**Product**
A folding four-rotor drone, battery powered, that sprays crops from a 17 litre tank.

**Who needs it, and why**
- Spraying contractors and growers' cooperatives, served by farm machinery dealers.
- Their plots are small, wet or terraced. Tractors can't enter, and knapsack spraying is slow and exposes the worker.
- Crews drive from plot to plot with the drone in a small pickup.

**Flying**
- Payload: 17 kg of liquid.
- 10 minutes' hover on one charge with a full tank.
- Supply 44.4 V, 5,250 W in hover, to suit the crews' chargers.
- Full thrust at least 1.8 times the full weight, for gusts.

**Spraying**
- Treats a strip 4 m wide with the nozzles 1 m above the crop.
- Empties the tank in 5 minutes or less, at up to 3.5 bar.
- Takes 110 degree flat fan tips, which farms stock.
- Filler opening at least 75 mm.
- Spray gear survives a 10 N snag at its outer end.

**Handling**
- Folded: within 850 x 850 mm, 750 mm high.
- Open: rotors within a 2.1 m square, to start from a farm track.
- No more than 25 kg with battery and empty tank, for a two-person lift.
- One person unfolds it without tools.

**Environment**
- Up to 35 °C, dust, drifting spray, crop chemicals, a daily rinse.

**Business**
- 1,000 a year.
- Works cost below €3,500, battery included.
- The maker has a machine shop, sheet-metal and tube work, electronics and final assembly. Its regular suppliers cover castings, forgings, plastics, rubber, composites, springs, circuit boards and coatings.

## Design

**What the brief loads**

The craft is estimated at 21.2 kg with its battery, or 38.2 kg full. A sum of allowances for its groups comes to 23.6 kg, or 40.6 kg full. I size lift for 40 kg: 98 N a rotor. Gusts need 1.8 times that; I take 205 N as the peak load of every arm.

**Lift within a 2.1 m square**

1. **Propellers of 842 mm, rotors 998 mm apart.** Neighbouring tips clear by 156 mm, and the rotors sweep a 1,840 mm square. With the same gap, 1,016 mm propellers would need 2,188 mm. Propellers of 710 mm need about 842/710 = 1.19 times the power, which cuts 10 minutes to 8.4.

2. **Direct drive.** Hover takes 3.8 N m at 2,850 rpm, peak thrust 8 N m at 4,100 rpm. A 96 x 20 mm stator in a 42-pole rotor gives 0.095 N m per ampere: 40 A and 84 A. A small motor with a belt would add a wearing part in the dust. A 16 mm stator would save 0.7 kg over the four motors, but it is rated 3.6 N m: a full tank overloads it by 6%, and ten minutes' hover would keep up the overload throughout. At 20 mm the same section gives about 3.6 x 20/16 = 4.5 N m. I buy the motor to a rating of 4.2 N m at 35 °C, a tenth above hover, because the full craft may reach 40.6 kg, which takes 3.9 N m, and the booms' catches will add to that.

3. **A 12-cell, 22 Ah pack.** It holds 22 x 44.4 = 977 Wh; ten minutes at 5,250 W take 875 Wh, or 90%.

**Folding without losing stiffness**

4. **Arms swing level round the body, like a pinwheel.** Each turns 132 degrees on a vertical pin 340 mm from the centre. Arms that fold down would hang the motors 482 - 366 = 116 mm above the ground, where they get knocked and muddied. Blades fold back over the arms, and the whole measures about 770 x 740 mm.

5. **A threaded sleeve locks each hinge.** The moment where its faces meet is 205 N x 0.380 m = 78 N m. A latch on one side, 50 mm across the joint, would carry 1.6 kN on one catch. An M52 x 2 sleeve pulls the faces together all round. Both halves and the sleeve are 7075, hard anodised and greased against galling, with 0.1 mm allowed on each lock thread for the coat.

6. **Aluminium tube, 40 x 1.5 mm.** At the outer clamp the moment is 205 x 0.539 = 110 N m; with a section modulus of 1,683 mm³ that is 66 MPa. The locating screw's hole may triple it locally, to about 200 MPa, on the side that thrust compresses. 6061-T6 yields at 240 MPa or more; the hole's fatigue life has still to be worked out. Carbon tube would save about 0.4 kg, 1% of the full weight. I judge that too little for its price.

7. **Two 2 mm plates of 7075, 46 mm apart, with eight die-cast clamps between them.** The plates work as the flanges of a beam and leave a bay for the electronics. A one-piece cast body would need a very large die.

**Seventeen litres under the rotors**

8. **A rotation-moulded HDPE tank hangs between the legs, with the battery on its deck.** The liquid's middle lies 20 mm ahead of the rotors' centre, so if the empty craft balances there, emptying shifts the balance by only 17 x 20/40 = 8.5 mm. A blow mould costs more than 1,000 tanks a year justify. The neck is bored 86 mm. Sleeves and plates bear on the flanges of the brass inserts, so tightening the bolts can't pull these out.

9. **Landing gear of 20 mm tube**, joined by 14 equal moulded tees. A bolt through each tee keeps the tube that ends in it from turning or pulling out.

**A 4 m strip from a narrow craft**

10. **Two folding booms and a middle nozzle.** Nozzles on the legs, 253 mm out, would cover 2 x (0.25 + tan 55°) = 3.4 m from 1 m up. Spread booms put them at 820 mm: 4.5 m. A one-piece boom would stand about 720 mm high, past the folded propellers, so each has a knuckle. Butt faces below the pivots carry the spread boom.

11. **One diaphragm pump, rated 5 l/min and 3.5 bar.** At its full flow it empties the tank in 17/5 = 3.4 minutes.

**What holds each joint**

- Rotor: 3.8 N m needed in hover, 4.2 rated, 8 at peak. Two 6001 bearings; a circlip passes thrust into the lower one.
- Arm fold: by hand. Disc springs give an estimated 2.7 N m of friction. A 1.83 kg pod at 0.366 m weighs 6.6 N m on its side, so the arms may swing out beyond roughly 24 degrees of tilt and strike whoever lifts the craft. A 25 mm webbing strap with a cam buckle, 2.6 m long, therefore comes with each craft. The crew draw it round the four folded pods before lifting or driving, and take it off before unfolding. As a loose piece it isn't drawn.
- Blade fold: an estimated 0.2 N m from a wave washer; centrifugal pull, 3.7 kN at 4,100 rpm, keeps the blade straight.
- Booms: friction at washers and lock nuts; 10 N at the end makes 10 x 0.583 = 5.8 N m.

**Current, heat and water**

- A keyed battery plug feeds a heavy-copper board; each arm has an XT90 connector for 90 A peak. The plug is the only hard isolation.
- Arm leads run inside the tubes with 60 mm of slack for the fold.
- Each 80 A controller sits in thermal paste on the motor mount. Losing 27 W through an estimated 0.9 W/K, it runs 30 K above the air.
- Glands, rubber bungs and foam frames close the bay; four 8 mm holes drain the belly.
- Boom hoses are cut for the folded state, their longest path, and pass each knuckle in a bight.

**Making**

- Laser: plates, pump plate, battery tray (then bent), blade washers, bezel gasket.
- Sawn, and drilled where bolted or riveted: frame, leg and boom tubes, mast, bolt sleeves; rubber and foam sleeves are cut from tube.
- Die cast in A380: clamps and motor mounts, 8,000 and 4,000 a year. Walls have draft; tube seats, holes and the controllers' shelves are machined.
- Turned or milled: hinge parts, motor base, bell, flux ring and shaft, hubs, spacers, blade sleeves, leg sockets, shell posts, mast foot, tank outlet. Prop bridges are stamped, then milled at their seats.
- Injection moulded in PA6-GF30: tees, tank brackets, pod covers, boom joints, lamp bezel, neck band. The HDPE cap is moulded and its coarse thread cut afterward, which saves an unscrewing core.
- Vacuum formed in 2 mm ASA: canopy and belly. Injection tools of that size would strain the cost target.
- Rotation moulded: tank.
- Die cut: foam pads and frames, cap gasket. Pressed rubber: bungs.
- Etched and soldered: power board.
- Bought: blades in balanced pairs, motor kits, bearings, controllers, battery, pump, nozzles, hoses, fittings, seals, fasteners, transport strap.

**Assembly and service**

1. Fit inserts, outlet, tray, pump and spray bar to the tank.
2. Build each side of the landing gear as a ladder; bolt both to the tank with the cross tube between.
3. Lower belly, then lower plate with clamps and electronics, onto the leg sockets.
4. Clamp in the root tubes; fit booms and their hoses.
5. Build motors and pods on the arms, draw the leads through, and pin the hinges.
6. Fit bungs and plugs, top plate, canopy, mast and antenna.
7. On a bench supply, check motor directions and spray water; then fit blades and battery, and strap the folded pods.

Two screws free a blade. Eight free the canopy, once the antenna is unplugged and its mast drawn.

**Check against the brief**

- 17 kg payload: lift is sized for it; tank volume to be confirmed by filling.
- 10 minutes: to be tested; it uses 90% of the pack.
- 44.4 V: met. 5,250 W: to be tested; the shafts take 4 x 3.8 x 298 = 4,530 W, leaving 14% for losses. At 40.6 kg they would take about 4,630 W, leaving 12%. Thinner air at 35 °C adds 3%: 4,790 W, leaving 9%. With 4 x 27 W lost in the controllers, the motors would have to be 93% efficient; if they aren't, the craft must lose weight or its propellers grow.
- Thrust: 820/392 = 2.1 times full weight on the propeller's figures; to be tested on a low pack too, as 1.8 times takes 3,810 rpm: 38 V at 100 rpm a volt, before losses.
- 4 m strip: 4.5 m by geometry; downwash to be tested.
- Emptying time: the tips' size isn't chosen yet. Each of three must pass 17/(3 x 5) = 1.13 l/min within 3.5 bar; to be tested. 3.5 bar: met by the pump's rating.
- 110 degree tips: met. Filler: met, 86 mm against 75.
- 10 N snag: missed. An upward snag meets only friction and weight, and folds the boom, which in flight rises between the turning propellers. Both pivots of each boom need a catch, worked by hand, that keeps them straight against 10 N at the end; it adds a little weight. At the far edge of the butt faces, 26 mm from the pivot, it must hold 5.8/0.026 = 223 N at the root and 10 x 0.198/0.026 = 76 N at the knuckle. Its form and its place, clear of hose and brace in every position, have still to be worked out. So has the joints' strength against a snag from ahead, which bends them sideways by up to 5.8 N m.
- Folded size: met, about 770 x 740 x 680 mm against 850 x 850 x 750.
- Open size: met, 1,840 mm against 2,100.
- Mass: 21.2 to 23.6 kg estimated; to be weighed.
- No tools to unfold: one person works every joint by hand, one after another. Whether a hand-tight sleeve keeps its faces shut under 78 N m isn't shown; its preload must be worked out before release.
- Heat, dust, chemicals and rinsing: to be tested. The motors are open to cooling air.
- Works cost: not shown to be below €3,500; pieces and assembly must first be costed at 1,000 a year.

The model below doesn't have the booms' catches. I won't release it until it does.

design.py (build123d, millimetres) builds the pieces and their assembly, and ends with product, the parts list, where each made piece names the folder of its shop programs. Its other words: bodies: what moves as one, the first standing still; joins: how the copies of a body hold; joints: a tree, each at 0 in the pose drawn; stops: copies that meet at the end of a range; cables: drawn only; order: each copy with the way it comes from, and how far; show: about six seconds of the product at work; slings: cloth or cord fast to two bodies; carries: the load of its use; yearly: how many are made in a year; spec: the ratings, loads, sizes and flows of such a product; drives: what moves each axis; tools: tool points with their payload; balances: it walks, flies, swims or balances. Part 1 of 4:

FILE: design.py
"""Folding four-rotor crop sprayer with a 17 litre tank, drawn folded for transport."""

import functools
import math

from build123d import *


# Axes
ARM_Z = 482  # height of the arms' axis
PIVOT_R = 340  # from the centre to an arm hinge
PIVOT_E = 17  # the hinge pin lies this far beside the tube's axis
FOLD = 132
ARM_L = 366  # from the hinge to the rotor
PARK, TOE = (-5, 0, -13, -7), 1.5  # how each propeller is parked against its arm; its folded blades toe in
BLADE_R = 37  # from the rotor's axis to a blade bolt

# Body
TUBE_D, TUBE_WALL = 40, 1.5
PLATE_T = 2
CLAMP_R, CLAMP_RING, CLAMP_H, CLAMP_T, CLAMP_BOSS, CLAMP_RIB = (112, 167), 47, 46, 20, 8.5, 3
CLAMP_SCREW, CLAMP_PINCH, CLAMP_SEAT, CLAMP_SLIT = 20, [(-6.5, 24.5), (6.5, 24.5)], 10, 2.5  # M3 pinch screws, close beside the tube, to 0.9 N m
ROOT_TUBE_FROM = 102  # a screw through the outer clamp enters the tube, and sets its reach and its roll
TOP_PLATE, HATCH = [(104, -149), (149, -104), (126, -55)], (150, 16)  # a quarter of its outline; its opening
FLOOR_Z, DECK_Z = ARM_Z - CLAMP_H / 2, ARM_Z + CLAMP_H / 2  # the plates' inner faces
BODY = [(60, -180), (129, -170), (170, -129), (184, -78), (166, -45)]  # a quarter of the outline at the seam
BODY_CORNER = 14
SEAM_Z, SEAM_GAP, BELLY_Z, SHELL_T, SHELL_DRAFT = 486, 0.6, 451, 2, 5
COLLAR_D, COLLAR_R, COLLAR_L, COLLAR_NOTCH = 51.5, 206, 18, 50  # the shells' notches squeeze the collars
EAVE_Z, EAVE_R, CROWN_Z, DOME_X, DOME_Y = 502, 4, 571, 196, (188, 204)  # the dome reaches further aft than forward
RIDGE_H, RIDGE_W, CREASE_R = 8, 20, 3  # the four ridges that run out to the arms; the radius of every crease
ARCH_AT, ARCH_R, ARCH_LEAN = (128, 546), 440, 27  # the arch in each flank: its crown, its radius in plan, and the lean of its wall
CHEEK_AT, CHEEK_FLATS = (165, 53, 519), ((90, 66), (66, 61))  # the cheek under it: where its flats meet, and their bearing and rise
HOOD_AT, HOOD_TILT, HOOD_LEAN, HOOD_PLAN, HOOD_CORNER = (0, -120, 543), 25, 38, [(50, 66), (122, -8), (126, -110)], 30  # the hood lies between the front ridges
HOOD_FROM, HOOD_DEPTH = -76, 4
TAIL_X, TAIL_FLANK, TAIL_Y, TAIL_DROP = 58, 52, 175, (2, 16)  # the tail runs aft just under the crown, and falls at its end
GULLY_Z, GULLY_SLOPE, GULLY_LEAN, GULLY_PLAN = 527, 21, 40, [(12, -140), (32, 60)]  # the gully that parts it; its floor is this high at the mast
POST_W, POST_BACK, POST_TOP, POST_SCREW_IN, POST_ALONG = 10, 19, 498, 13, 24  # the posts behind the shells' screws
CANOPY_SCREW_Z, BELLY_SCREW_Z = 492, 474
SEAL_T, SQUEEZED = 0.8, 0.85  # the screws' sealing washers, and the part of its thickness that a seal keeps
SEAM_TONGUE, SEAM_BACK = 0.8, (1.2, 5)  # a T-section seal: its tongue is squeezed in the seam, its back laps both shells inside
FLOOR_GASKET, GASKET_BAND, GASKET_CORNER, GASKET_FREE = ((58, 139), (-72, 114)), 6.5, 4, 6  # foam frames, squeezed a third, shut the belly's windows off from the bay
PLATE_INSET = 7.5
LAMP_X, LAMP_Z, LAMP_D, BEZEL_H, BEZEL_T, BEZEL_SCREW = 33, 469, 16, 22, 9, 17
BEZEL_SEAL = 1
MAST_Y, MAST_D, FOOT_D, FOOT_H, FOOT_SOCKET, ANTENNA_Z, ANTENNA_D = 162, 6, 14, 60, 20, 664, 68
BOARD_W, BOARD_CORNER, BOARD_T, BOARD_HOLE, STANDOFF_H = 140, 25, 2, (63, 22), 10
LEAD_HOLES, GLAND_HOLE, GLAND_WINDOW = [(124, 22), (124, 53), (-118, 22)], 16.2, 26  # M16 cable glands: one for each battery lead at the right, one for the pump's leads at the left
BAY_DRAINS, BAY_DRAIN_D = [(x, y) for x in (-70, 70) for y in (-150, 150)], 8
BATTERY_LEAD, ARM_LEAD, PUMP_LEAD, SIGNAL_LEAD, RADAR_LEAD = 8.5, 4.5, 5, 3, 2
WHIP_AT, WHIP_L, WHIP_STUD = (-120, -150), 108, 6  # the radio's antenna hangs under the belly

# Arm hinge: x runs out along the open arm from the pin
FACE_X = -14  # where the halves meet
LOCK_D, LOCK_PITCH, CORE_D, BARREL_D = 52, 2, 49.5, 44  # lock thread M52 x 2; all that passes through it is within CORE_D
LOCK_ALLOWANCE = 0.1  # both threads are hard anodised against galling; the root's is cut this much under size and the sleeve's over, to make room for the coat
SOCKET_D = TUBE_D + 0.1  # bond line, and the play of an open clamp
ROOT_END, ROOT_SEAT, ROOT_COLLAR, ROOT_RIVET = -84, -36, (-34, -30), -62  # the tube's seat
FLANGE_X, BARREL_SEAT, BARREL_END, BARREL_RIVET = 7, 22, 102, 93  # the tube's seat
LUG_R, LUG_Z, SLOT_Z, SLOT_END = 6.5, (-6.5, 3.5), (-8, 4), 13.2  # the slot's end stops the folded arm
PIN_D, PIN_PITCH, PIN_PLAY, BUSH_D, KEY_W, KEY_H = 5, 0.8, 0.2, 7, 8, 4  # the pin's play lets the locked faces bear all round
PIN_WELL, PIN_TOP, PIN_TIP, PIN_KEY = 10.2, 11, -14, 3  # the pin's head runs in a well of the upper cheek, its M5 end screws into the lower
SHIM_T, DISCS, DISC_T, DISC_CONE, DISC_SET = 1, 4, 0.5, 0.25, 0.18  # the pin, set to 1.2 N m, presses nested disc springs on the lug with 1250 N; the arm holds 2.7 N m
RING_GROOVE = (41, 15.5, 18.2)  # an O-ring 41 x 2, squeezed a fifth, keeps the locked sleeve from shaking loose
LOCK_OUTER, LOCK_FRONT, LOCK_BACK, LOCK_FLUTES, LOCK_SLIDE = 58, -28, 20, 12, 68.7

# Motor pod: z is the rotor's axis, from the arm's axis up
MOUNT_BACK, MOUNT_NECK, MOUNT_SEAT, MOUNT_WALL, MOUNT_NOSE = -78, -52, -24, -20, 24
MOUNT_W, MOUNT_TOP, MOUNT_DECK, MOUNT_PINCH, MOUNT_EAR, MOUNT_SLIT = 47, 23, 5, (-72, -60), (24, 10), 1.5  # M3 pinch screws, close beside the tube, to 0.9 N m
MOUNT_COLLAR, MOUNT_FLANGE, MOUNT_RIB = 45.5, 3, (18, 2.5)  # the flange shuts the cover's notch; the ribs' place and thickness
MOUNT_GUSSET, MOUNT_FILLET = (19, 10.5), (1.2, 9)  # a gusset under each edge of the deck (its inner face, its lower edge at the wall); the radii at the roots of deck and gusset
MOUNT_RIVET = -66  # a rivet through the collar's underside and the tube keeps the rotor's axis upright
POD_W, POD_FLAT, POD_LOW, POD_WALL, POD_SCREW_R = 101, 44, -27, 2.5, 44
LOUVRE, LOUVRE_ROWS, LIGHT = (17, 3.5), (9, 1, -7), (8, 32)
BASE_D, BASE_TOP, MOTOR_PCD = 107, 29, 42  # the motor's screws
STATOR_D, STATOR_BORE, STATOR_Z, SLOTS, POLES = 96, 56, (36, 56), 36, 42
BEARING_D, BEARING_W, SHAFT_D, UPPER_BEARING = 28, 8, 12, 46  # bearing 6001
BELL_D, BELL_LOW, BELL_RIM, BELL_FLOOR, BELL_TOP, RING_BORE, RING_LOW = 109, 56, 58, 59.5, 67, 104, 30
VENTS, VENT_Z, VENT_H, VENT_DEPTH, VENT_CUTTER, BELL_RIBS = 12, 60, 4, 6, 25, 6
SEAT_D, PILOT_D = 16, 20
HUB_PCD, HUB_T, SADDLE_H, BRIDGE_T, WASHER_T, PIVOT_D = 31, 10, 13, 5, 1, 10  # screws and pivots
WAVE, WAVE_GROOVE, BLADE_PLAY = (27.6, 23, 0.3, 1.4), (28, 21.5), 0.2  # a wave washer in the hub (outside, bore, thickness, fitted height) gives a blade 0.2 N m of friction
ESC, ESC_X, ESC_SCREW, ESC_FINS = (38, 64, 28), 5, 18, (8, 1.6, 14)  # count, thickness and height of the fins, which run from louvre to louvre
MOUNT_SHELF = 5  # the controller is bedded on it in thermal paste; its 27 W leave by fins (0.5 W/K) and by mount and arm tube (0.4 W/K), so it stays under 80 C on a 35 C day
RADAR, RADAR_X, RADAR_EAR = (55, 70, 19), -18, 41

# Spray gear
BOOM_Y, BOOM_PIVOT, BOOM_LEAN, BOOM_L, TIP_L, BOOM_WALL, NOZZLE_AT = 8, (253, 142), 6, 385, 198, 1, 182
KNUCKLE_W, KNUCKLE_L, KNUCKLE_SEAT, EYE_R, FORK_EYE = 26, 36, 12, 10, 9
TONGUE_T, FORK_GAP, FORK_W = 9, 11, 20  # a nylon washer lies on each side of a tongue; the lock nut sets their friction
BOOM_TIES, TIP_TIE, HOSE_TURN = (70, 290), 85, 45  # cable ties hold the hose along boom and tip, turned this far from outboard toward the front
BIGHT_R, BIGHT_OFF, BIGHT_TURN = 25, 27, 30  # the hose's bight crosses the knuckle's axis this far in front of the boom, and begins at this angle
BAR_AT, BAR_L, BAR_CLAMP, NOZZLE_TILT = 172, 104, 38, 12  # the middle nozzle's bar, down the tank's chin
PUMP_Y, PUMP_BOLTS, PUMP_SCREWS = 22, [(32, -38), (32, 38), (104, 38)], [(x, y) for x in (48, 92) for y in (-15, 15)]  # the pump's fixing
METER_X, METER_TILT, ELBOW_TURN, HOSE_GRIP = 40, 10, 42, 14

# Landing gear
GEAR_Y, LEG_Y, SKID_X, SKID_Z, SKID_L, LEG_LEAN = 25, 70, 280, 17, 512, 23
LEG_D, LEG_WALL, LEG_FOOT, LEG_TOP = 20, 1.5, 11, 464  # lengths along a leg count from the skid's axis
BRACE_AT, BRACKET_AT = (60, 112), 244
SLEEVE_D, SLEEVE_L, STRETCH = 34, 160, 0.9  # rubber and foam sleeves are stretched onto their tubes
TEE_D, TEE_L, TEE_BRANCH, TEE_CROTCH, TEE_WEB = 24, 34, 32, 13.5, (5.5, 7.5)  # a screw in each crotch draws the tee shut
TEE_BOLT_AT, TEE_BOLT_SEAT, TEE_BOLT_HOLE = 24, 12.5, 3.1  # an M3 bolt goes through the tube that ends in a tee, which then can neither turn nor pull out
SOCKET_W, SOCKET_MOUTH, SOCKET_BOLT_AT, SOCKET_SCREWS = 26, 428, 442, (-6, 22)
TANK_OFF = 26  # from a leg's axis to the tank's flank

# Tank and battery
TANK_TOP, TANK_SUMP, TANK_WALL, TANK_EDGE = 304, 110, 3, 12  # the wall
TANK_WAIST, TANK_BLEND, TANK_BACK = (91, -143, 249), (30, 50), 168  # where the facets of shoulder and spout meet, and the radii that blend them above and below; the back
BILGE, BILGE_AT = 28, (170, 184)  # slope of the underside, and a point of it
CHIN, CHIN_AT = 38, (-305, 264)  # slope under the filler, and a point of it
NECK_AT, NECK_TILT, NECK_D, NECK_BORE = (-243, 311), 14, 104, 86
NECK_PITCH, NECK_TURNS, THREAD_H, THREAD_CREST, THREAD_FLANK, THREAD_PLAY = 6, 2, 1.6, 1.2, 30, 0.4  # a coarse closure thread
SPOUT_R, SPOUT_DRAFT = 71, 4  # the spout's round nose, at the height of the neck
OUTLET_Y = -72  # the sump's outlet
INSERT, INSERT_FLANGE, INSERT_RISE = (7, 9.5), 12, 2.5  # sleeves and plates bear on the brass flange, so that no bolt draws its insert out
PLATE_HOLE, PLATE_WASHER = 7.5, (15, 5.3, 2)  # wide holes under heavy washers take up the scatter of the moulded tank
SPARE_POINTS, SPARE_POINT = [(39, -133), (107, -37)], (5, 0.3)  # unused fixing points on the deck, as dimples
TRAY_T, TRAY_SCREW, PAD_T = 2, (38, 85), 5
TRAY_LIP, TRAY_PLAY, TRAY_CORNER = 15, 0.5, 4  # the tray's lips hold the battery sideways
CAP_D, CAP_Z, CAP_GRIPS, NECK_TOP, GASKET_T, BAND = 114, (16, 38), 12, 33, 2, (113, 3.5, 13)
TETHER_BOW = [(-77, 32), (-73, 51), (-54, 58), (-35, 47)]  # the tether stands off in a bow, 118 mm from screw to ring; the cap clears the neck with 82
BATTERY, BATTERY_Y, STRAP_W, STRAP_X, STRAP_T = (182, 200, 100), -10, 34, 73, 1.5

# Propeller 33 x 12 inch: 98 N at 2850 rpm and 3.8 N m, 205 N at 4100 rpm and 8 N m. The blades are a propeller maker's, of carbon-filled nylon, sold in balanced pairs.
# Even damp, a blade is free of flutter to 5200 rpm. At 4100 rpm it pulls 3.7 kN: 27 MPa in its neck with the bending, and 19 MPa beside its bore.
# Blade: station, leading edge, trailing edge, pitch, thickness, height of the axis
BLADE = [(24, 16, -16, 0, 9, 0), (32, 16, -18, 3, 9, 0), (42, 16.5, -24, 10, 8.6, 0), (62, 19, -44, 18, 7.8, 0), (90, 22, -60, 20, 7, 0), (130, 22, -58, 16.5, 6.4, 0), (200, 21, -48, 11.5, 5.4, 1),
         (280, 18, -37, 8.7, 4.2, 2), (335, 16, -30, 7.4, 3, 3), (356, 14, -29, 7, 2.6, 2.5), (372, 0, -30, 6.8, 2.2, -3), (384, -22, -33, 6.6, 1.8, -11)]
BLADE_CAMBER, BLADE_NOSE, BLADE_TAIL, BLADE_CROWN = 0.035, 1.4, 0.8, 0.3  # a section is thickest at a fifth of its chord, and its edges end in crowned lands
ROOT_NECK, ROOT_R, ROOT_T = BLADE[0][0], BLADE[0][1], BLADE[0][4]
FAIRING, BLADE_BORE = 40, 10.2  # the solid root runs into the aerofoil over this length; the bore

RIB = 2.5  # the wall that a cored moulding keeps
DRAFT, DIE_DRAFT, STOCK = 1, 2, 0.3  # of moulded and of die-cast walls; what a casting has to spare where it is machined
LOW, HIGH = (Align.CENTER, Align.CENTER, Align.MIN), (Align.CENTER, Align.CENTER, Align.MAX)


def sin(degrees):
    return math.sin(math.radians(degrees))


def cos(degrees):
    return math.cos(math.radians(degrees))


def tan(degrees):
    return math.tan(math.radians(degrees))


def outline(points, radius=0, plane=Plane.XY):
    """A closed polygon as a sketch, with rounded corners if asked."""
    with BuildSketch(plane) as sketch:
        with BuildLine():
            Polyline(*points, close=True)
        make_face()
        if radius:
            fillet(sketch.vertices(), radius)
    return sketch.sketch


def lathe(profile, axis="Z"):
    """The half section of a round piece, from (radius, place along the axis)."""
    return outline(profile, plane=Plane.XZ) if axis == "Z" else outline([(along, r) for r, along in profile])


def ring(outer, bore, low, high):
    return lathe([(bore / 2, low), (outer / 2, low), (outer / 2, high), (bore / 2, high)])


def bore(place, d, depth, point=False):
    """A hole that goes in along -z of the place; a blind drilled one ends in the drill's point."""
    tip = -depth - (d / 2 / tan(59) if point else 0)
    return Solid.revolve(lathe([(0, 0), (d / 2, 0), (d / 2, -depth), (0, tip)]).face(), 360, Axis.Z).moved(place)


def tapped(place, d, pitch, thread, drilled):
    """A blind tapped hole: the thread at its major diameter, then the rest of the tap drill's hole."""
    core = (d - pitch) / 2
    profile = [(0, 0), (d / 2, 0), (d / 2, -thread), (core, -thread), (core, -drilled), (0, -drilled - core / tan(59))]
    return Solid.revolve(lathe(profile).face(), 360, Axis.Z).moved(place)


def cut(*tools):
    add(list(tools), mode=Mode.SUBTRACT)


def between(x, y, z):
    """A block between these limits."""
    return Solid.make_box(x[1] - x[0], y[1] - y[0], z[1] - z[0], Plane((x[0], y[0], z[0])))


def parted(sketch, half, angle=DRAFT):
    """A prism on both sides of the sketch, where its mould parts, with draft both ways."""
    with BuildPart() as prism:
        extrude(sketch, half, taper=angle)
        mirror(about=Plane(sketch.face()))
    return prism.part


def cored(place, d, depth, angle=DRAFT):
    """The hole that a mould's pin leaves; it goes in along -z of the place, and narrows by the draft."""
    return Solid.make_cone(d / 2, d / 2 - depth * tan(angle), depth).moved(place * FLIP)


def oblong(x, y, radius=0):
    """A rectangle between these limits, as a sketch."""
    return outline([(x[0], y[0]), (x[1], y[0]), (x[1], y[1]), (x[0], y[1])], radius)


def circle_of(count, radius, first=0):
    return [(radius * cos(first + 360 * k / count), radius * sin(first + 360 * k / count)) for k in range(count)]


def tube(d, wall, start, end):
    with BuildPart() as part:
        with BuildSketch(Plane.XY.offset(start)):
            Circle(d / 2)
            Circle(d / 2 - wall, mode=Mode.SUBTRACT)
        extrude(amount=end - start)
    return part.part


ALONG_X, ALONG_Y, FLIP = Rot(0, 90, 0), Rot(-90, 0, 0), Rot(180, 0, 0)  # turn z into +x, into +y, into -z


# ---------------------------------------------------------------- shells

ROOTS = [Rot(0, 0, 90 * k - 45) * Pos(0, 0, ARM_Z) for k in range(4)]  # x points out along each root tube, the front right one first


def body_corners(inset=0.0):
    """The body's outline at the seam, moved in by inset."""
    right = BODY + [(x, -y) for x, y in reversed(BODY)]
    points = [Vector(p) for p in right + [(-x, y) for x, y in reversed(right)]]
    inward = [Vector(0, 0, 1).cross((b - a).normalized()) for a, b in zip(points, points[1:] + points[:1])]
    moved = [p + (m + n) * (inset / (1 + m.dot(n))) for p, m, n in zip(points, inward[-1:] + inward, inward)]
    return [(p.X, p.Y) for p in moved]


def body_outline(inset, z):
    """The rounded outline at height z; its corners stay concentric as it moves in."""
    corners = body_corners(inset)
    with BuildSketch(Plane.XY.offset(z)) as sketch:
        Polygon(*corners, align=None)
        waist = [v for v in sketch.vertices() if abs(v.Y) < -BODY[3][1] - 15]
        fillet(sketch.vertices() - waist, BODY_CORNER - inset)
        fillet([v for v in sketch.vertices() if abs(v.Y) < -BODY[3][1] - 15], BODY_CORNER + inset)
    return sketch.sketch


def post_places():
    """Eight places on the outline at the seam, one on each side of each arm; x points out of the body."""
    places = []
    for corner, toward in ((BODY[1], BODY[0]), (BODY[2], BODY[3])):
        for sx, sy in ((1, 1), (1, -1), (-1, -1), (-1, 1)):
            a, b = Vector(sx * corner[0], sy * corner[1]), Vector(sx * toward[0], sy * toward[1])
            along = (b - a).normalized()
            out = Vector(along.Y, -along.X)
            places.append(Location(Plane(a + along * POST_ALONG, out if out.dot(a) > 0 else -out, (0, 0, 1))))
    return places


def on_wall(z, depth=0.0):
    """On a shell's outer wall at height z, in a post's frame; z of the place points out of the wall."""
    lean = SHELL_DRAFT if z > SEAM_Z else -SHELL_DRAFT
    return Pos(-abs(z - SEAM_Z) * tan(SHELL_DRAFT), 0, z) * Rot(0, 90 - lean, 0) * Pos(0, 0, -depth)


POSTS = post_places()
NOSE = Pos(0, BODY[0][1], 0) * Rot(0, 0, -90) * on_wall(LAMP_Z) * Rot(0, 0, 90)  # the belly's front wall; x runs across, y up
MAST_BUSH, LEAD_BUSH = (16.5, FOOT_D - 0.2, 16), (12.5, 8.8, 14)  # outside, bore and length of the rubber sleeves in the canopy
BEZEL = NOSE * Pos(0, 0, SQUEEZED * BEZEL_SEAL)
ANTENNA_LEAD, ANTENNA_SOCKET = (20, MAST_Y - 6), 8  # the antenna's plug goes down through its bush into an M8 socket in the top plate


def blend(t):
    t = min(max(t, 0), 1)
    return t * t * (3 - 2 * t)


def facet(point, bearing, rise):
    """A flat that looks toward bearing (0 the front, 90 the right) and up by rise."""
    return Plane(point, z_dir=(sin(bearing) * cos(rise), -cos(bearing) * cos(rise), sin(rise)))


def dome_height(x, y):
    return EAVE_Z + (CROWN_Z - EAVE_Z) * (1 - (abs(y) / DOME_Y[y > 0]) ** 2.6) * (1 - (abs(x) / DOME_X) ** 2.3)


def canopy_height(x, y):
    """The dome with its ridges and its tail."""
    x = abs(x)
    ridge = RIDGE_H * math.exp(-(((x - abs(y) + 12) / RIDGE_W / 1.4) ** 2)) * blend((x - 30) / 50) * blend((175 - x) / 50)
    tail, share = dome_height(0.6 * x, 0) - TAIL_DROP[0] - TAIL_DROP[1] * (y / TAIL_Y) ** 6, blend((TAIL_X + TAIL_FLANK - x) / TAIL_FLANK) * blend(y / 90)
    return (dome_height(x, y) + ridge) * (1 - share) + tail * share


def hood_height(x, y):
    return dome_height(x, y) + HOOD_DEPTH * math.tanh((y - HOOD_FROM) / 30)


def room_above(height, wall):
    """All that lies over a surface, which is laid through cross sections and lowered by wall."""
    def lowered(x, y):
        return height(x, y) - wall * math.hypot(1, height(x + 0.5, y) - height(x - 0.5, y), height(x, y + 0.5) - height(x, y - 0.5))

    stations = list(range(-192, 193, 8))
    sections = [Wire([Edge.make_spline([Vector(x, y, lowered(x, y)) for x in stations], parameters=stations)]) for y in stations]
    return Solid.extrude(Shell.make_loft(sections).face(), (0, 0, 120))


def scoop(half, corner, lean, low, high, wall):
    """A hollow between two heights, from the right half of its plan; its sides lean out."""
    with BuildPart() as room:
        for z in (low, high):
            grow = z * tan(lean) + wall / cos(lean)
            with BuildSketch(Plane.XY.offset(z)) as plan:
                add(outline([*half, *[(-x, y) for x, y in reversed(half)]]))
                offset(amount=grow, kind=Kind.INTERSECTION)
                if corner:
                    fillet(plan.vertices(), corner + grow)
        loft(ruled=True)
    return room.part


def arch_room(wall):
    """What the arch takes out of the right flank, down to the cheek."""
    (crown, level), (x, y, z), ((middle, flat), (bearing, rise)), low, high = ARCH_AT, CHEEK_AT, CHEEK_FLATS, SEAM_Z - 6, CROWN_Z + 20
    bounds = between((100, 200), (-200, 200), (low, high))
    with BuildPart() as cheek:
        add(bounds)
        for plane in (facet(CHEEK_AT, middle, flat), facet((x, -y, z), bearing, rise), facet(CHEEK_AT, 180 - bearing, rise)):
            split(bisect_by=plane.offset(-wall), keep=Keep.BOTTOM)
    radii = [ARCH_R + (h - level) * tan(ARCH_LEAN) + wall / cos(ARCH_LEAN) for h in (low, high)]
    return (Solid.make_cone(*radii, high - low, Plane((crown + ARCH_R, 0, low))) & bounds) - cheek.part


def creases(part):
    """The sharp outside edges above the seam."""
    sides = {}
    for face in part.faces():
        for edge in face.edges():
            if (edge @ 0.5).Z > SEAM_Z + 2:
                sides.setdefault(edge, []).append((face.normal_at(edge @ 0.5), edge % 0.5))
    return [edge for edge, ((first, along), (second, _)) in sides.items() if first.cross(second).dot(along) > sin(25)]


GULLY = Pos(0, MAST_Y, GULLY_Z) * Rot(-GULLY_SLOPE, 0, 0)


@functools.cache
def canopy_form(wall, below=0):
    """The canopy as a solid lump; with wall, the room inside it."""
    inset, rise, arch = wall / cos(SHELL_DRAFT), CROWN_Z + 8 - SEAM_Z, arch_room(wall)
    hood = Pos(HOOD_AT) * Rot(HOOD_TILT, 0, 0) * scoop(HOOD_PLAN, HOOD_CORNER, HOOD_LEAN, -20, 20, wall) & room_above(hood_height, wall)
    gully = GULLY * scoop(GULLY_PLAN, 0, GULLY_LEAN, -wall, 60, wall)
    with BuildPart() as form:
        extrude(body_outline(inset - below * tan(SHELL_DRAFT), SEAM_Z - below), rise, taper=SHELL_DRAFT)
        cut(room_above(canopy_height, wall))
        fillet(form.faces().filter_by(GeomType.BSPLINE).sort_by(SortBy.AREA)[-1].edges(), EAVE_R - wall)
        cut(hood, gully, arch, arch.mirror(Plane.YZ))
        fillet(creases(form.part), CREASE_R - wall)
    return form.part


def shell_screw_holes(z):
    """Place, diameter and depth of each hole."""
    return [(post * on_wall(z, -1), 3.4, 5) for post in POSTS]


ARM_NOTCHES = [(root * Pos(COLLAR_R + 12, 0, 0) * ALONG_X, COLLAR_NOTCH, 20) for root in ROOTS]
CANOPY_HOLES = [*ARM_NOTCHES, *shell_screw_holes(CANOPY_SCREW_Z), (Pos(0, MAST_Y, CROWN_Z - 15), FOOT_D + 2, 45), (Pos(*ANTENNA_LEAD, CROWN_Z - 15), 12, 45)]
BELLY_HOLES = [*ARM_NOTCHES, *shell_screw_holes(BELLY_SCREW_Z), (Pos(*WHIP_AT, BELLY_Z - 1) * FLIP, WHIP_STUD + 0.5, 5), *[(NOSE * Pos(x, 0, 1), 6, 5) for x in (-LAMP_X, 0, LAMP_X)],
               *[(NOSE * Pos(x, 0, 1), 3.2, 5) for x in (-BEZEL_SCREW, BEZEL_SCREW)],  # for the leads of lamps and camera, and the bezel's screws
               *[(Pos(x, y, BELLY_Z - 1) * FLIP, BAY_DRAIN_D, 5) for x, y in BAY_DRAINS]]


def make_canopy():
    with BuildPart() as canopy:
        add(canopy_form(0))
        cut(canopy_form(SHELL_T, 3))
        split(bisect_by=Plane.XY.offset(SEAM_Z + SEAM_GAP / 2))
        cut(*[bore(*hole) for hole in CANOPY_HOLES])
    return canopy.part


@functools.cache
def belly_form(wall, above=0):
    inset, low = wall / cos(SHELL_DRAFT), BELLY_Z + wall
    with BuildPart() as form:
        extrude(body_outline(inset - above * tan(SHELL_DRAFT), SEAM_Z - above), SEAM_Z + above - low, taper=SHELL_DRAFT)
        mirror(about=Plane.XY.offset(SEAM_Z), mode=Mode.REPLACE)
        fillet(form.edges().group_by(Axis.Z)[0], 6 - wall)
    return form.part


LEG_X = SKID_X - (FLOOR_Z - PLATE_T - SKID_Z) * tan(LEG_LEAN)  # where a leg's axis meets the lower plate
SOCKET_WINDOW = (50, 31, 4)
SOCKET_WINDOWS = [(side * (LEG_X + 7), GEAR_Y + y) for side in (1, -1) for y in (-LEG_Y, LEG_Y)]


def belly_windows():
    """For the leg sockets and the cable glands."""
    with BuildSketch(Plane.XY.offset(BELLY_Z)) as windows:
        with Locations(*SOCKET_WINDOWS):
            RectangleRounded(*SOCKET_WINDOW)
        with Locations(*LEAD_HOLES):
            Circle(GLAND_WINDOW / 2)
    return windows.sketch


def make_belly():
    with BuildPart() as belly:
        add(belly_form(0))
        cut(belly_form(SHELL_T, 3))
        split(bisect_by=Plane.XY.offset(SEAM_Z - SEAM_GAP / 2), keep=Keep.BOTTOM)
        cut(*[bore(*hole) for hole in BELLY_HOLES])
        extrude(belly_windows(), SHELL_T, dir=(0, 0, 1), mode=Mode.SUBTRACT)
    return belly.part


def make_floor_gasket():
    (left, right), (front, back) = FLOOR_GASKET
    with BuildPart() as gasket:
        with BuildSketch():
            RectangleRounded(right - left + 2 * GASKET_BAND, back - front + 2 * GASKET_BAND, GASKET_CORNER + GASKET_BAND)
            RectangleRounded(right - left, back - front, GASKET_CORNER, mode=Mode.SUBTRACT)
        extrude(amount=GASKET_FREE)
    return gasket.part


def seam_seal(toward):
    """The length of seal between two root collars, on the side that lies toward this way."""
    thick, high = SEAM_BACK
    back = SHELL_T + high / 2 * tan(SHELL_DRAFT)
    with BuildPart() as seal:
        extrude(body_outline(0, SEAM_Z) - body_outline(back, SEAM_Z), SEAM_TONGUE / 2, both=True)
        extrude(body_outline(back, SEAM_Z) - body_outline(back + thick, SEAM_Z), high / 2, both=True)
        for root in ROOTS:
            cut(between((0, 2 * COLLAR_R), (-COLLAR_D / 2, COLLAR_D / 2), (-COLLAR_D, COLLAR_D)).moved(root))
    return seal.solids().sort_by(Axis((0, 0, 0), toward))[-1]


def make_end_seal():
    return seam_seal((0, -1, 0))


def make_side_seal():
    return seam_seal((1, 0, 0))


def make_lamp_bezel():
    deep = BEZEL_T - RIB
    with BuildPart() as pockets:  # cored out from behind, round the lamps' cups and the screws' bosses
        with BuildSketch():
            Rectangle(2 * LAMP_X, BEZEL_H - 2 * RIB)
        extrude(amount=deep, taper=DRAFT)
        cut(*[cored(Pos(x, 0, deep), LAMP_D + 2 * RIB, deep) for x in (-LAMP_X, 0, LAMP_X)], *[cored(Pos(x, 0, deep), 6.5, deep) for x in (-BEZEL_SCREW, BEZEL_SCREW)])
    with BuildPart() as bezel:
        with BuildSketch():
            SlotCenterToCenter(2 * LAMP_X, BEZEL_H)
        extrude(amount=BEZEL_T, taper=DRAFT)
        fillet(bezel.edges().group_by(Axis.Z)[-1], 1.5)
        cut(pockets.part)
        cut(*[room for x in (-LAMP_X, 0, LAMP_X) for room in (cored(Pos(x, 0, BEZEL_T), LAMP_D + 0.3, BEZEL_T - 2), bore(Pos(x, 0, 2), 6, 2))])
        cut(*[bore(Pos(x, 0, 0) * FLIP, 2.3, BEZEL_T - 0.9) for x in (-BEZEL_SCREW, BEZEL_SCREW)])
    return bezel.part


def make_bezel_gasket():
    with BuildPart() as gasket:
        with BuildSketch():
            SlotCenterToCenter(2 * LAMP_X, BEZEL_H)
            with GridLocations(LAMP_X, 0, 3, 1):
                Circle(6 / 2, mode=Mode.SUBTRACT)
            with GridLocations(2 * BEZEL_SCREW, 0, 2, 1):
                Circle(3.2 / 2, mode=Mode.SUBTRACT)
        extrude(amount=BEZEL_SEAL)
    return gasket.part


# ---------------------------------------------------------------- frame

CLAMPS = [root * Pos(r, 0, 0) for root in ROOTS for r in CLAMP_R]
CLAMP_SCREWS = [(clamp * Pos(0, y, 0)).position for clamp in CLAMPS for y in (-CLAMP_SCREW, CLAMP_SCREW)]
PINCHES = [clamp * Pos(x, y, CLAMP_SEAT) for clamp in CLAMPS for x, y in CLAMP_PINCH]
POST_SCREWS = [(post * Pos(-POST_SCREW_IN, 0, 0)).position for post in POSTS]
LEG_SCREWS = [(side * (LEG_X + x), GEAR_Y + y) for side in (1, -1) for y in (-LEG_Y, LEG_Y) for x in SOCKET_SCREWS]
STANDOFFS = [(sx * BOARD_HOLE[0], sy * BOARD_HOLE[1]) for sx in (1, -1) for sy in (1, -1)]
CLAMP_TAPS = [Pos(0, y, 0) * turn * Pos(0, 0, CLAMP_H / 2) for turn in (Rot(0, 0, 0), FLIP) for y in (-CLAMP_SCREW, CLAMP_SCREW)]
LOCATORS = [root * Pos(CLAMP_R[1], 0, CLAMP_H / 2) for root in ROOTS]
M4_TAP = (4, 0.7, 9.2, 10.8)  # diameter, pitch, thread, drilled


def octagon(width, corner):
    far, near = width / 2, width / 2 - corner
    return [(far, -near), (far, near), (near, far), (-near, far), (-far, near), (-far, -near), (-near, -far), (near, -far)]


def make_lower_plate():
    with BuildPart() as plate:
        with BuildSketch():
            add(body_outline(PLATE_INSET, 0))
            with Locations(*[(p.X, p.Y) for p in CLAMP_SCREWS], *LEG_SCREWS):
                Circle(4.5 / 2, mode=Mode.SUBTRACT)
            with Locations(*[(p.X, p.Y) for p in POST_SCREWS], *STANDOFFS):
                Circle(3.4 / 2, mode=Mode.SUBTRACT)
            with Locations(*LEAD_HOLES):
                Circle(GLAND_HOLE / 2, mode=Mode.SUBTRACT)
            with Locations(WHIP_AT):
                Circle(WHIP_STUD / 2 + 1, mode=Mode.SUBTRACT)
            with Locations((0, 114)):
                RectangleRounded(90, 86, 12, mode=Mode.SUBTRACT)  # saves weight
            with Locations((0, -82)):
                SlotOverall(90, 26, mode=Mode.SUBTRACT)
            RectangleRounded(90, 110, 12, mode=Mode.SUBTRACT)  # under the power board
        extrude(amount=PLATE_T)
    return plate.part


def make_top_plate():
    right = [(45, -138), *TOP_PLATE, *[(x, -y) for x, y in reversed(TOP_PLATE)], (50, 138), (22, MAST_Y + 10)]
    with BuildPart() as plate:
        with BuildSketch():
            add(outline(right + [(-x, y) for x, y in reversed(right)], 6))
            add(outline(octagon(*HATCH), 10), mode=Mode.SUBTRACT)
            with Locations(*[(p.X, p.Y) for p in CLAMP_SCREWS]):
                Circle(4.5 / 2, mode=Mode.SUBTRACT)
            with Locations(*[(place.position.X, place.position.Y) for place in PINCHES]):
                Circle(4.5 / 2, mode=Mode.SUBTRACT)  # a key reaches the pinch screws
            with Locations(*[(place.position.X, place.position.Y) for place in LOCATORS]):
                Circle(8.5 / 2, mode=Mode.SUBTRACT)
            with Locations(ANTENNA_LEAD):
                Circle(ANTENNA_SOCKET / 2 + 0.1, mode=Mode.SUBTRACT)
            with Locations((0, MAST_Y)):
                Circle(5.5 / 2, mode=Mode.SUBTRACT)
            with Locations((0, -106), (0, 106)):
                SlotOverall(90, 30, mode=Mode.SUBTRACT)
            with Locations((-101, 0), (101, 0)):
                SlotOverall(76, 24, 90, mode=Mode.SUBTRACT)
        extrude(amount=PLATE_T)
    return plate.part


def clamp_core():
    """What a slide leaves free in the arm clamp, from its middle out along x: half of the bore, and of the slit."""
    half, mouth = CLAMP_T / 2, CLAMP_SLIT / 2 + CLAMP_T / 2 * tan(DIE_DRAFT)
    with BuildPart() as core:
        add(cored(Pos(half, 0, 0) * ALONG_X, SOCKET_D - 2 * STOCK, half, DIE_DRAFT))
        extrude(outline([(0, -CLAMP_SLIT / 2), (half, -mouth), (half, mouth), (0, CLAMP_SLIT / 2)], plane=Plane.XZ), CLAMP_RING, dir=(0, 1, 0))
    return core.part


def arm_clamp_casting():
    top, half = CLAMP_H / 2, CLAMP_T / 2
    spread = top * tan(DIE_DRAFT)
    with BuildPart() as clamp:
        Cylinder(CLAMP_RING / 2, CLAMP_T, rotation=(0, 90, 0))
        Box(CLAMP_T, CLAMP_RING, CLAMP_H, mode=Mode.INTERSECT)
        add(parted(oblong((-CLAMP_RIB / 2 - spread, CLAMP_RIB / 2 + spread), (-CLAMP_SCREW, CLAMP_SCREW)), top, DIE_DRAFT))
        add([cored(place * Pos(0, 0, -top) * FLIP, CLAMP_BOSS + 2 * spread, top, DIE_DRAFT) for place in CLAMP_TAPS])
        add(parted(oblong((0.2 - half, half - 0.2), (14, CLAMP_PINCH[0][1] + 3.5), 3), CLAMP_SEAT, DIE_DRAFT))  # the ears
        add(parted(oblong((-4.5, 4.5), (-CLAMP_SCREW - CLAMP_BOSS / 2 - 1, -CLAMP_SCREW)), 3, DIE_DRAFT))  # the land on which the gate is trimmed
        cut(clamp_core(), clamp_core().mirror(Plane.YZ), *[cored(place, 3.1, 6, 3) for place in CLAMP_TAPS])
    return clamp.part


def make_arm_clamp():
    with BuildPart() as clamp:
        add(arm_clamp_casting())
        Cylinder(SOCKET_D / 2, CLAMP_T, rotation=(0, 90, 0), mode=Mode.SUBTRACT)
        cut(*[tapped(place, *M4_TAP) for place in CLAMP_TAPS], bore(Pos(0, 0, CLAMP_H / 2), 4, CLAMP_H / 2))  # the last is for a locating screw, M4
        for x, y in CLAMP_PINCH:
            cut(bore(Pos(x, y, CLAMP_SEAT), 3.4, CLAMP_SEAT), bore(Pos(x, y, 0), 3, CLAMP_SEAT))
    return clamp.part


POST_TAPS = [on_wall(z, SHELL_T) for z in (BELLY_SCREW_Z, CANOPY_SCREW_Z)] + [Pos(-POST_SCREW_IN, 0, FLOOR_Z) * FLIP]
M3_TAP, POST_RELIEF = (3, 0.5, 7.5, 9), 4.5


def make_shell_post():
    wall = [(-abs(z - SEAM_Z) * tan(SHELL_DRAFT) - SHELL_T / cos(SHELL_DRAFT), z) for z in (FLOOR_Z, SEAM_Z, POST_TOP)]
    with BuildPart() as post:
        extrude(outline([(-POST_BACK, FLOOR_Z), *wall, (-POST_BACK, POST_TOP)], 1, Plane.XZ), POST_W / 2, both=True)
        with Locations((POST_RELIEF - SHELL_T - SEAM_BACK[0] - 0.6, 0, SEAM_Z)):
            Cylinder(POST_RELIEF, POST_W, rotation=(90, 0, 0), mode=Mode.SUBTRACT)  # the seam's seal passes
        cut(*[tapped(place, *M3_TAP) for place in POST_TAPS])
    return post.part


FOOT_OUTSIDE = [(FOOT_D / 2 - 0.5, 0), (FOOT_D / 2, 0.5), (FOOT_D / 2, FOOT_H - 9), (5, FOOT_H)]
FOOT_SET_SCREW, FOOT_TAP = Pos(0, FOOT_D / 2, FOOT_H - 13) * ALONG_Y, (5, 0.8, 10, 12)


def make_mast_foot():
    with BuildPart() as foot:
        revolve(lathe([(0, 0), *FOOT_OUTSIDE, (0, FOOT_H)]), Axis.Z)
        cut(bore(Pos(0, 0, FOOT_H), MAST_D + 0.1, FOOT_SOCKET, point=True), tapped(FLIP, *FOOT_TAP), bore(FOOT_SET_SCREW, 3, FOOT_D / 2))
    return foot.part


MAST_Z = DECK_Z + PLATE_T + FOOT_H - FOOT_SOCKET
MAST_L = ANTENNA_Z + 7 - MAST_Z


def rubber_sleeve(d, inside, long):
    return tube(d, (d - inside) / 2, -long / 2, long / 2)


def make_mast_bush():
    return rubber_sleeve(*MAST_BUSH)


def make_lead_bush():
    return rubber_sleeve(*LEAD_BUSH)


def make_mast():
    with BuildPart() as mast:
        Cylinder(MAST_D / 2, MAST_L, align=LOW)
    return mast.part


ARM_SOCKET_R, PUMP_SOCKET, BATTERY_PADS, BATTERY_HOLE = 60, (-57, 0), ((54, 8), (54, -8)), 5.5
LAMP_SOCKETS, RADAR_SOCKET, MODULE_SOCKET = [(-21, -58), (-10, -58)], (1, -58), (20, -58)  # JST XH for 12 V; the power module has a JST VH, which takes none of their plugs
XT90, XT90_PITCH, XT90_PIN, XT90_MATED = (22.6, 10.3, 15), 11, 6, 30  # the XT90 standard: a housing, the pitch and size of its solder pins, a mated pair's height
ARM_SOCKETS = [Rot(0, 0, 90 * k - 45) * Pos(ARM_SOCKET_R, 0, 0) * Rot(0, 0, 90) for k in range(4)]  # x runs from the minus pin to the plus pin
SOCKET_PINS = [(socket * Pos(side * XT90_PITCH / 2, 0, 0)).position for socket in ARM_SOCKETS for side in (-1, 1)]


def make_power_board():
    with BuildPart() as board:
        with BuildSketch():
            Polygon(*octagon(BOARD_W, BOARD_CORNER), align=None)
            with Locations(*STANDOFFS):
                Circle(3.2 / 2, mode=Mode.SUBTRACT)
            with Locations(*BATTERY_PADS):
                Circle(BATTERY_HOLE / 2, mode=Mode.SUBTRACT)
            with Locations(*SOCKET_PINS):
                Circle(XT90_PIN / 2 + 0.1, mode=Mode.SUBTRACT)
        extrude(amount=BOARD_T)
    return board.part


# ---------------------------------------------------------------- tank

GEAR = [Pos(0, GEAR_Y, 0) * Rot(0, 0, turn) * Pos(SKID_X, 0, SKID_Z) * Rot(0, -LEG_LEAN, 0) for turn in (0, 180)]  # right, left; z runs up the legs, x outward
FLANK = GEAR[0] * Pos(-TANK_OFF, 0, BRACKET_AT) * Rot(0, 90, 0)  # z points out of the tank's right flank
NECK = Pos(0, *NECK_AT) * Rot(NECK_TILT, 0, 0)
BILGE_FACE = Pos(BILGE_AT[0], 0, BILGE_AT[1]) * Rot(0, 180 - BILGE, 0)  # x runs down toward the sump
CHIN_FACE = Pos(0, *CHIN_AT) * Rot(180 - CHIN, 0, 0)  # -y runs down toward the sump


TANK_FACETS = [Plane(NECK), Plane(FLANK), Plane(BILGE_FACE), Plane(CHIN_FACE), facet((0, 0, TANK_SUMP), 0, -90),
               facet((0, TANK_BACK, TANK_TOP), 180, 10), facet((128, TANK_BACK - 32, TANK_TOP), 125, 16), facet((0, TANK_BACK + 12, 160), 180, -66)]
DECK_FACETS = [facet((0, 0, TANK_TOP), 0, 90), facet((0, -182, 326), 180, 60)]  # the deck, and its rise to the filler
SHOULDER_FACETS = [facet(TANK_WAIST, 90, 24), facet(TANK_WAIST, 45, 19)]  # the spout's side and the shoulder, above the waist
BREAST_FACETS = [facet(TANK_WAIST, 78, -4), facet(TANK_WAIST, 36, -3)]  # and below it
SCOOP_FACETS = [Plane(FLANK * Pos(0, 0, -13)), facet((150, 0, 250), 90, 45), facet((150, GEAR_Y - 46, 260), 145, 12), facet((150, GEAR_Y + 46, 260), 35, 12)]  # the hand hold between the legs


def tank_hollow(facets, radius):
    """What these facets take out of the tank's core; they meet in this radius."""
    with BuildPart() as hollow:
        with Locations((0, 0, TANK_TOP)):
            Box(900, 1000, 800)
        for plane in facets:
            split(bisect_by=plane.offset(radius))
        offset(amount=radius + TANK_EDGE, kind=Kind.ARC)
    return hollow.part


@functools.cache
def tank_core():
    """The tank with sharp edges, smaller all round by their radius."""
    sides = [tank_hollow(SHOULDER_FACETS, TANK_BLEND[0]), tank_hollow(BREAST_FACETS, TANK_BLEND[1]), tank_hollow(SCOOP_FACETS, 6)]
    (y, z), r, spread = NECK_AT, SPOUT_R - TANK_EDGE, 150 * tan(SPOUT_DRAFT)
    nose = between((-150, 150), (y - 150, y), (z - 140, z + 140)) - Solid.make_cone(r + spread, r - spread, 300, Plane((0, y, z - 150), (0, 1, 0), (0, 0, 1)))
    with BuildPart() as core:
        with Locations((0, 0, TANK_TOP)):
            Box(600, 800, 500)
        for plane in TANK_FACETS:
            for side in (1, -1) if abs(plane.z_dir.X) > 0.01 else (1,):
                (x, y, z), (u, v, w) = plane.origin, plane.z_dir
                split(bisect_by=Plane((side * x, y, z), z_dir=(side * u, v, w)).offset(-TANK_EDGE), keep=Keep.BOTTOM)
        cut(tank_hollow(DECK_FACETS, 20), *sides, *[hollow.mirror(Plane.YZ) for hollow in sides])
        cut(nose)
    return core.part


BAR = CHIN_FACE * Pos(0, -BAR_AT, TANK_OFF)  # the middle nozzle's bar runs along x
BRACKETS = [*[gear * Pos(0, y, BRACKET_AT) for gear in GEAR for y in (-LEG_Y, LEG_Y)], *[BAR * Pos(x, 0, 0) * Rot(0, -90, 0) * FLIP for x in (-BAR_CLAMP, BAR_CLAMP)]]  # z along the tube, x away from the tank
PUMP = BILGE_FACE * Pos(0, PUMP_Y, 0)
TRAY_BOLTS = [(sx * TRAY_SCREW[0], sy * TRAY_SCREW[1]) for sx in (1, -1) for sy in (1, -1)]
INSERTS = [*[b * Pos(-TANK_OFF, 0, 0) * ALONG_X for b in BRACKETS], *[Pos(x, BATTERY_Y + y, TANK_TOP) for x, y in TRAY_BOLTS], *[PUMP * Pos(x, y, 0) for x, y in PUMP_BOLTS]]  # z points out of the wall
SPARES = [Pos(side * x, y, TANK_TOP) for x, y in SPARE_POINTS for side in (1, -1)]
OUTLET = Pos(0, OUTLET_Y, TANK_SUMP) * FLIP
OUTLET_BODY, OUTLET_H = 24, 12
THREAD_FROM, NECK_FOOT, NECK_LIP = CAP_Z[0], 2, 3.5  # where the thread begins; the radii at the neck's foot and lip
BAND_SEAT = NECK_D + 2 * THREAD_H + 0.3  # the band passes over the thread onto this step


def thread_turns(crest, wide, start, turns):
    """The filler's thread, in half turns: its crest has this radius and width, and it begins on the x axis at this height."""
    deep = THREAD_H + 0.5
    flare = wide / 2 + deep * tan(THREAD_FLANK)
    section = lathe([(crest - deep, start - flare), (crest, start - wide / 2), (crest, start + wide / 2), (crest - deep, start + flare)])
    half = Solid.sweep(section.face(), Edge.make_helix(NECK_PITCH, NECK_PITCH / 2, crest, (0, 0, start)), is_frenet=True)
    return [half.moved(Location((0, 0, k * NECK_PITCH / 2), 180 * k)) for k in range(round(2 * turns))]


def neck_form(wall):
    """The filler's neck as it is moulded, shut at the top; with wall, the room inside it."""
    r, seat, foot, step = NECK_D / 2 - wall, BAND_SEAT / 2 - wall, BAND_SEAT / 2 + NECK_FOOT + 0.2, BAND[2] - wall * tan(22.5)
    with BuildPart() as neck:
        with BuildSketch(Plane.XZ) as profile:
            Polygon((0, -8), (foot, -8), (foot, -wall), (seat, -wall), (seat, step), (r, step + seat - r), (r, NECK_TOP - wall), (0, NECK_TOP - wall), align=None)
            fillet([v for v in profile.vertices() if v.X == seat and v.Y <= 0], NECK_FOOT + wall)
            fillet([v for v in profile.vertices() if v.X == r and v.Y > THREAD_FROM], NECK_LIP - wall)
        revolve(axis=Axis.Z)
    return neck.part.rotate(Axis.Z, 90)


def insert_socket(wall):
    """A blind socket for an insert; with wall, the boss that it raises inside the tank."""
    r, deep = INSERT[0] / 2 + wall, INSERT[1] + 0.5 + wall
    with BuildPart() as socket:
        with BuildSketch(Plane.XZ) as profile:
            Polygon((0, 1), (r + 1.5, 1), (r + 1.5, -wall), (r, -wall), (r, -deep), (0, -deep), align=None)
            if wall:
                fillet([v for v in profile.vertices() if v.X == r and v.Y == -deep], wall)
                fillet([v for v in profile.vertices() if v.X == r and v.Y == -wall], 1)
        revolve(axis=Axis.Z)
    return socket.part

@functools.cache
def tank_form(wall=0):
    """The tank as a solid lump; with wall, the room inside it."""
    with BuildPart() as form:
        add(tank_core())
        offset(amount=TANK_EDGE - wall, kind=Kind.ARC)
        add(NECK * neck_form(wall))
        cut(*[place * insert_socket(wall) for place in INSERTS])
        if not wall:
            add([turn.moved(NECK) for turn in thread_turns(NECK_D / 2 + THREAD_H, THREAD_CREST, THREAD_FROM, NECK_TURNS)])
            cut(*[bore(place, *SPARE_POINT) for place in SPARES])
    return form.part


def make_tank():
    with BuildPart() as tank:
        add(tank_form())
        cut(tank_form(TANK_WALL))
        cut(bore(NECK * Pos(0, 0, NECK_TOP + 2), NECK_BORE, 8), bore(OUTLET * Pos(0, 0, 2), OUTLET_BODY, 8))
    return tank.part


G14 = (13.16, 1.337)  # pipe thread G1/4
OUTLET_OUTSIDE = [(OUTLET_BODY / 2 - 0.5, -TANK_WALL), (OUTLET_BODY / 2, 0.5 - TANK_WALL), (OUTLET_BODY / 2, 0), (21, 0), (21, OUTLET_H - 3), (18, OUTLET_H)]
OUTLET_GROOVE = (18.4, 1.5)  # the elbow's hexagon squeezes an O-ring 13 x 2 in it by a quarter, and fills it to 80%
OUTLET_INSIDE = [(G14[0] / 2, OUTLET_H - OUTLET_GROOVE[1]), (OUTLET_GROOVE[0] / 2, OUTLET_H - OUTLET_GROOVE[1]), (OUTLET_GROOVE[0] / 2, OUTLET_H)]


def make_tank_outlet():
    with BuildPart() as outlet:
        revolve(lathe([(G14[0] / 2, -TANK_WALL), *OUTLET_OUTSIDE, *reversed(OUTLET_INSIDE)]), Axis.Z)
    return outlet.part


CAP_SEAT, CAP_BORE, GROOVE_W = NECK_TOP + GASKET_T - 0.3, NECK_D + 2 * THREAD_PLAY, THREAD_CREST + 0.2  # the gasket is squeezed by 0.3
CAP_RELIEF = (CAP_BORE + 2 * THREAD_H + 0.4, CAP_SEAT - 6, CAP_SEAT)
CAP_MOUTH = [(CAP_RELIEF[0] / 2, CAP_Z[0]), (CAP_BORE / 2, CAP_Z[0] + THREAD_H + 0.2)]  # a lead-in to the root of the thread
CAP_GASKET = (CAP_RELIEF[0], NECK_BORE - 2)
CAP_HUB, HOOD, VENT_D = (24, 2), (30, 3), 12  # the tether's ring turns on the hub, under the vent valve's hood
CAP_PANEL, GRIP_R, GRIP_DEPTH, GRIP_FROM = (21, 47, 1), 20, 1, 6


def panels(count, inner, outer, rib, corner, first=0):
    """Sectors of a ring, with ribs between them."""
    with BuildSketch() as sketch:
        Circle(outer)
        Circle(inner, mode=Mode.SUBTRACT)
        with PolarLocations(outer / 2 + 1, count, first):
            Rectangle(outer, rib, mode=Mode.SUBTRACT)
        fillet(sketch.vertices(), corner)
    return sketch.sketch


def filler_cap_moulding():
    (low, top), (hub, rise), r, inside = CAP_Z, CAP_HUB, CAP_D / 2, CAP_BORE / 2 - 0.15
    shoulder, roof = r - (top - 2 - low) * tan(DRAFT), inside - (CAP_SEAT - low) * tan(DRAFT / 2 + 0.1)
    profile = [(inside, low), (r, low), (shoulder, top - 2), (shoulder - 2, top), (hub / 2, top), (hub / 2, top + rise), (VENT_D / 2, top + rise), (VENT_D / 2, top - 1), (hub / 2 - 3, top - 1),
               (hub / 2 - 2, CAP_SEAT + 0.5), (CAP_GASKET[1] / 2 - 1, CAP_SEAT + 0.5), (CAP_GASKET[1] / 2, CAP_SEAT), (roof, CAP_SEAT)]
    with BuildPart() as cap:
        revolve(lathe(profile), Axis.Z)
        extrude(Pos(0, 0, top) * panels(3, *CAP_PANEL[:2], 9, 3.5, 30), CAP_PANEL[2], dir=(0, 0, -1), mode=Mode.SUBTRACT)
        cut(*[cored(Pos(x, y, top), 2 * GRIP_R, top - low - GRIP_FROM) for x, y in circle_of(CAP_GRIPS, shoulder + GRIP_R - GRIP_DEPTH, 15)])
    return cap.part


def make_filler_cap():
    """Moulded, and its thread cut afterward, for want of a mould whose core unscrews"""
    (relief, back, seat), low = CAP_RELIEF, CAP_Z[0]
    with BuildPart() as cap:
        add(filler_cap_moulding())
        revolve(lathe([(CAP_BORE / 2 - 2, low), *CAP_MOUTH, (CAP_BORE / 2, back), (relief / 2, back), (relief / 2, seat), (CAP_BORE / 2 - 2, seat)]), Axis.Z, mode=Mode.SUBTRACT)
        for turn in thread_turns(CAP_BORE / 2 + THREAD_H, GROOVE_W, THREAD_FROM - NECK_PITCH, NECK_TURNS + 1.5)[1:]:
            cut(turn)
    return cap.part


def make_cap_gasket():
    with BuildPart() as gasket:
        revolve(ring(*CAP_GASKET, 0, GASKET_T), Axis.Z)
    return gasket.part


EAR_GAP, EARS, BAND_BOSS, BAND_SLOT = 4, 6, 7, (26, 3)
BAND_Z = (BAND[1] + BAND[2]) / 2
BAND_SCREW = Pos(EARS, -BAND[0] / 2 - 5, BAND_Z) * ALONG_X


def band_slots():
    """The slots in the band's sides, at +x and at -x."""
    with BuildSketch(Plane.YZ.offset(NECK_D / 2 - 4)) as slot:
        with Locations((0, BAND_Z)):
            SlotOverall(*BAND_SLOT)
    right = Solid.extrude(slot.sketch.face(), (20, 0, 0))
    return right, right.mirror(Plane.YZ)


def make_neck_band():
    outer, low, high = BAND
    with BuildSketch(Plane.XY.offset(BAND_Z)) as plan:
        Circle(outer / 2)
        Rectangle(2 * EARS, outer / 2 + 10, align=(Align.CENTER, Align.MAX))
        Circle(BAND_SEAT / 2 + 0.02, mode=Mode.SUBTRACT)
        Rectangle(EAR_GAP, outer, align=(Align.CENTER, Align.MAX), mode=Mode.SUBTRACT)
    with BuildPart() as band:
        add(parted(plan.sketch, (high - low) / 2))
        add([bore(BAND_SCREW, 7.5, 1), bore(BAND_SCREW * Pos(0, 0, 1 - 2 * EARS), 7.5, BAND_BOSS + 1)])  # the screw's seat, and its boss
        cut(*band_slots(), bore(BAND_SCREW, 3.8, EARS), bore(BAND_SCREW, 2.8, 2 * EARS + BAND_BOSS))
    return band.part


def make_cap_tether():
    """A strap from the band's screw, in a bow over the cap's edge, to a ring that turns under the vent valve's hood."""
    thick, wide, top = 1.5, 14, CAP_Z[1] + 0.25
    y, z = BAND_SCREW.position.Y, BAND_SCREW.position.Z
    front, rim = y - 4, HOOD[0] / 2 + 5
    with BuildPart() as tether:
        with BuildSketch(Plane.YZ):
            with BuildLine():
                bow = Spline((front + thick / 2, BAND[2] + 1), *TETHER_BOW, (2 - rim, top + thick / 2), tangents=((-0.3, 1), (1, 0)), mode=Mode.PRIVATE)
                outer, inner = (Spline(*[bow @ (k / 16) + (bow % (k / 16)).rotate(Axis.Z, turn) * thick / 2 for k in range(17)]) for turn in (90, -90))
                Line(outer @ 0, inner @ 0)
                Line(outer @ 1, inner @ 1)
            make_face()
        extrude(amount=wide / 2, both=True)
        revolve(ring(2 * rim, CAP_HUB[0] + 0.8, top, top + thick), Axis.Z)
        add(between((-thick / 2, thick / 2), (front, y + 4), (z - 4, BAND[2] + 2.5)))
        cut(bore(BAND_SCREW, 3.9, 16))
    return tether.part


TRAY_Z = TANK_TOP + INSERT_RISE
BATTERY_Z = TRAY_Z + TRAY_T + PAD_T
BATTERY_PAD, PAD_WINDOW, PAD_HOLE = (BATTERY[0] - 6, BATTERY[1] - 4, 6), (BATTERY[0] - 66, BATTERY[1] - 64, 10), 17


def tray_openings():
    with BuildSketch() as openings:
        with Locations(*TRAY_BOLTS):
            Circle(PLATE_HOLE / 2)
        for side in (1, -1):
            with Locations(*[(side * 44, y) for y in range(-54, 55, 18)]):
                SlotOverall(64, 10, side * 25)
        with Locations((0, -40), (0, 40)):
            SlotOverall(50, 10, 90)
    return openings.sketch


def make_battery_tray():
    inside = BATTERY[0] / 2 + TRAY_PLAY
    with BuildPart() as tray:
        with BuildSketch(Plane.XZ):
            RectangleRounded(2 * (inside + TRAY_T), 4 * TRAY_LIP, 2 * TRAY_T, align=(Align.CENTER, Align.MIN))
            with Locations((0, TRAY_T)):
                RectangleRounded(2 * inside, 4 * TRAY_LIP, TRAY_T, align=(Align.CENTER, Align.MIN), mode=Mode.SUBTRACT)  # bent at a radius of one thickness
            Rectangle(4 * inside, 2 * TRAY_LIP, mode=Mode.INTERSECT)
        extrude(amount=BATTERY[1] / 2, both=True)
        fillet(tray.edges().filter_by(Axis.X).group_by(Axis.Z)[-1], TRAY_CORNER)
        extrude(tray_openings(), TRAY_T, dir=(0, 0, 1), mode=Mode.SUBTRACT)
    return tray.part


def make_battery_pad():
    with BuildPart() as pad:
        with BuildSketch():
            RectangleRounded(*BATTERY_PAD)
            with Locations(*TRAY_BOLTS):
                Circle(PAD_HOLE / 2, mode=Mode.SUBTRACT)  # round the screws' washers
            RectangleRounded(*PAD_WINDOW, mode=Mode.SUBTRACT)
        extrude(amount=PAD_T)
    return pad.part


def make_pump_plate():
    with BuildPart() as plate:
        with BuildSketch():
            add(outline([(22, -48), (44, -48), (64, -25), (114, -25), (114, 48), (22, 48)], 6))
            with Locations(*PUMP_BOLTS):
                Circle(PLATE_HOLE / 2, mode=Mode.SUBTRACT)
            with Locations(*PUMP_SCREWS):
                Circle(4.5 / 2, mode=Mode.SUBTRACT)
        extrude(amount=TRAY_T)
    return plate.part


# ---------------------------------------------------------------- landing gear and booms

EAR_HEAD, EAR_BACK, CLAMP_GAP, TUBE_FIT = 4.6, 8.5, 1.2, LEG_D + 0.1  # a moulded clamp's ears, and the bosses behind them, from its slit
TEE_BOLT, TEE_SCREWS = Pos(0, TEE_BOLT_SEAT, TEE_BOLT_AT) * ALONG_Y, [Pos(x, TEE_WEB[0], TEE_CROTCH) * ALONG_Y for x in (-TEE_CROTCH, TEE_CROTCH)]
BRACKET_H, BRACKET_W, BRACKET_EAR = 24, 20, 23.5
BRACKET_SCREWS = [Pos(EAR_HEAD, BRACKET_EAR - 5, z) * ALONG_X for z in (-6, 6)]
BRACKET_R, BOLT_SLEEVE = 14, 8  # a sleeve takes the tank bolt's pull, so that bracket and tube are not crushed
SLEEVE_SCREW = Pos(-16, -BOLT_SLEEVE / 2 - 6.5, 0) * ALONG_Y * FLIP  # its tip keeps the sleeve in the bracket while the tank is off
CROSS_Z, CROSS_X = SKID_Z + BRACE_AT[0] * cos(LEG_LEAN), SKID_X - BRACE_AT[0] * sin(LEG_LEAN)


def bolt_holes(*stations):
    """Place, diameter and depth of the holes for the tees' bolts, across a 20 mm tube."""
    return [(Pos(LEG_D / 2, 0, z) * ALONG_X, TEE_BOLT_HOLE, LEG_D + 1) for z in stations]


def drilled_tube(half, holes):
    with BuildPart() as part:
        add(tube(LEG_D, LEG_WALL, -half, half))
        cut(*[bore(*hole) for hole in holes])
    return part.part


def make_leg():
    with BuildPart() as leg:
        add(tube(LEG_D, LEG_WALL, LEG_FOOT, LEG_TOP))
        cut(bore(Pos(LEG_D, 0, BRACKET_AT) * ALONG_X, BOLT_SLEEVE + 0.1, 2 * LEG_D), bore(Pos(0, LEG_D, SOCKET_BOLT_AT) * ALONG_Y, 4.1, 2 * LEG_D))
        cut(*[bore(*hole) for hole in bolt_holes(TEE_BOLT_AT)])
    return leg.part


def make_skid():
    return tube(LEG_D, LEG_WALL, -SKID_L / 2, SKID_L / 2)


def make_skid_sleeve():
    return tube(SLEEVE_D, (SLEEVE_D - LEG_D + STRETCH) / 2, 0, SLEEVE_L)
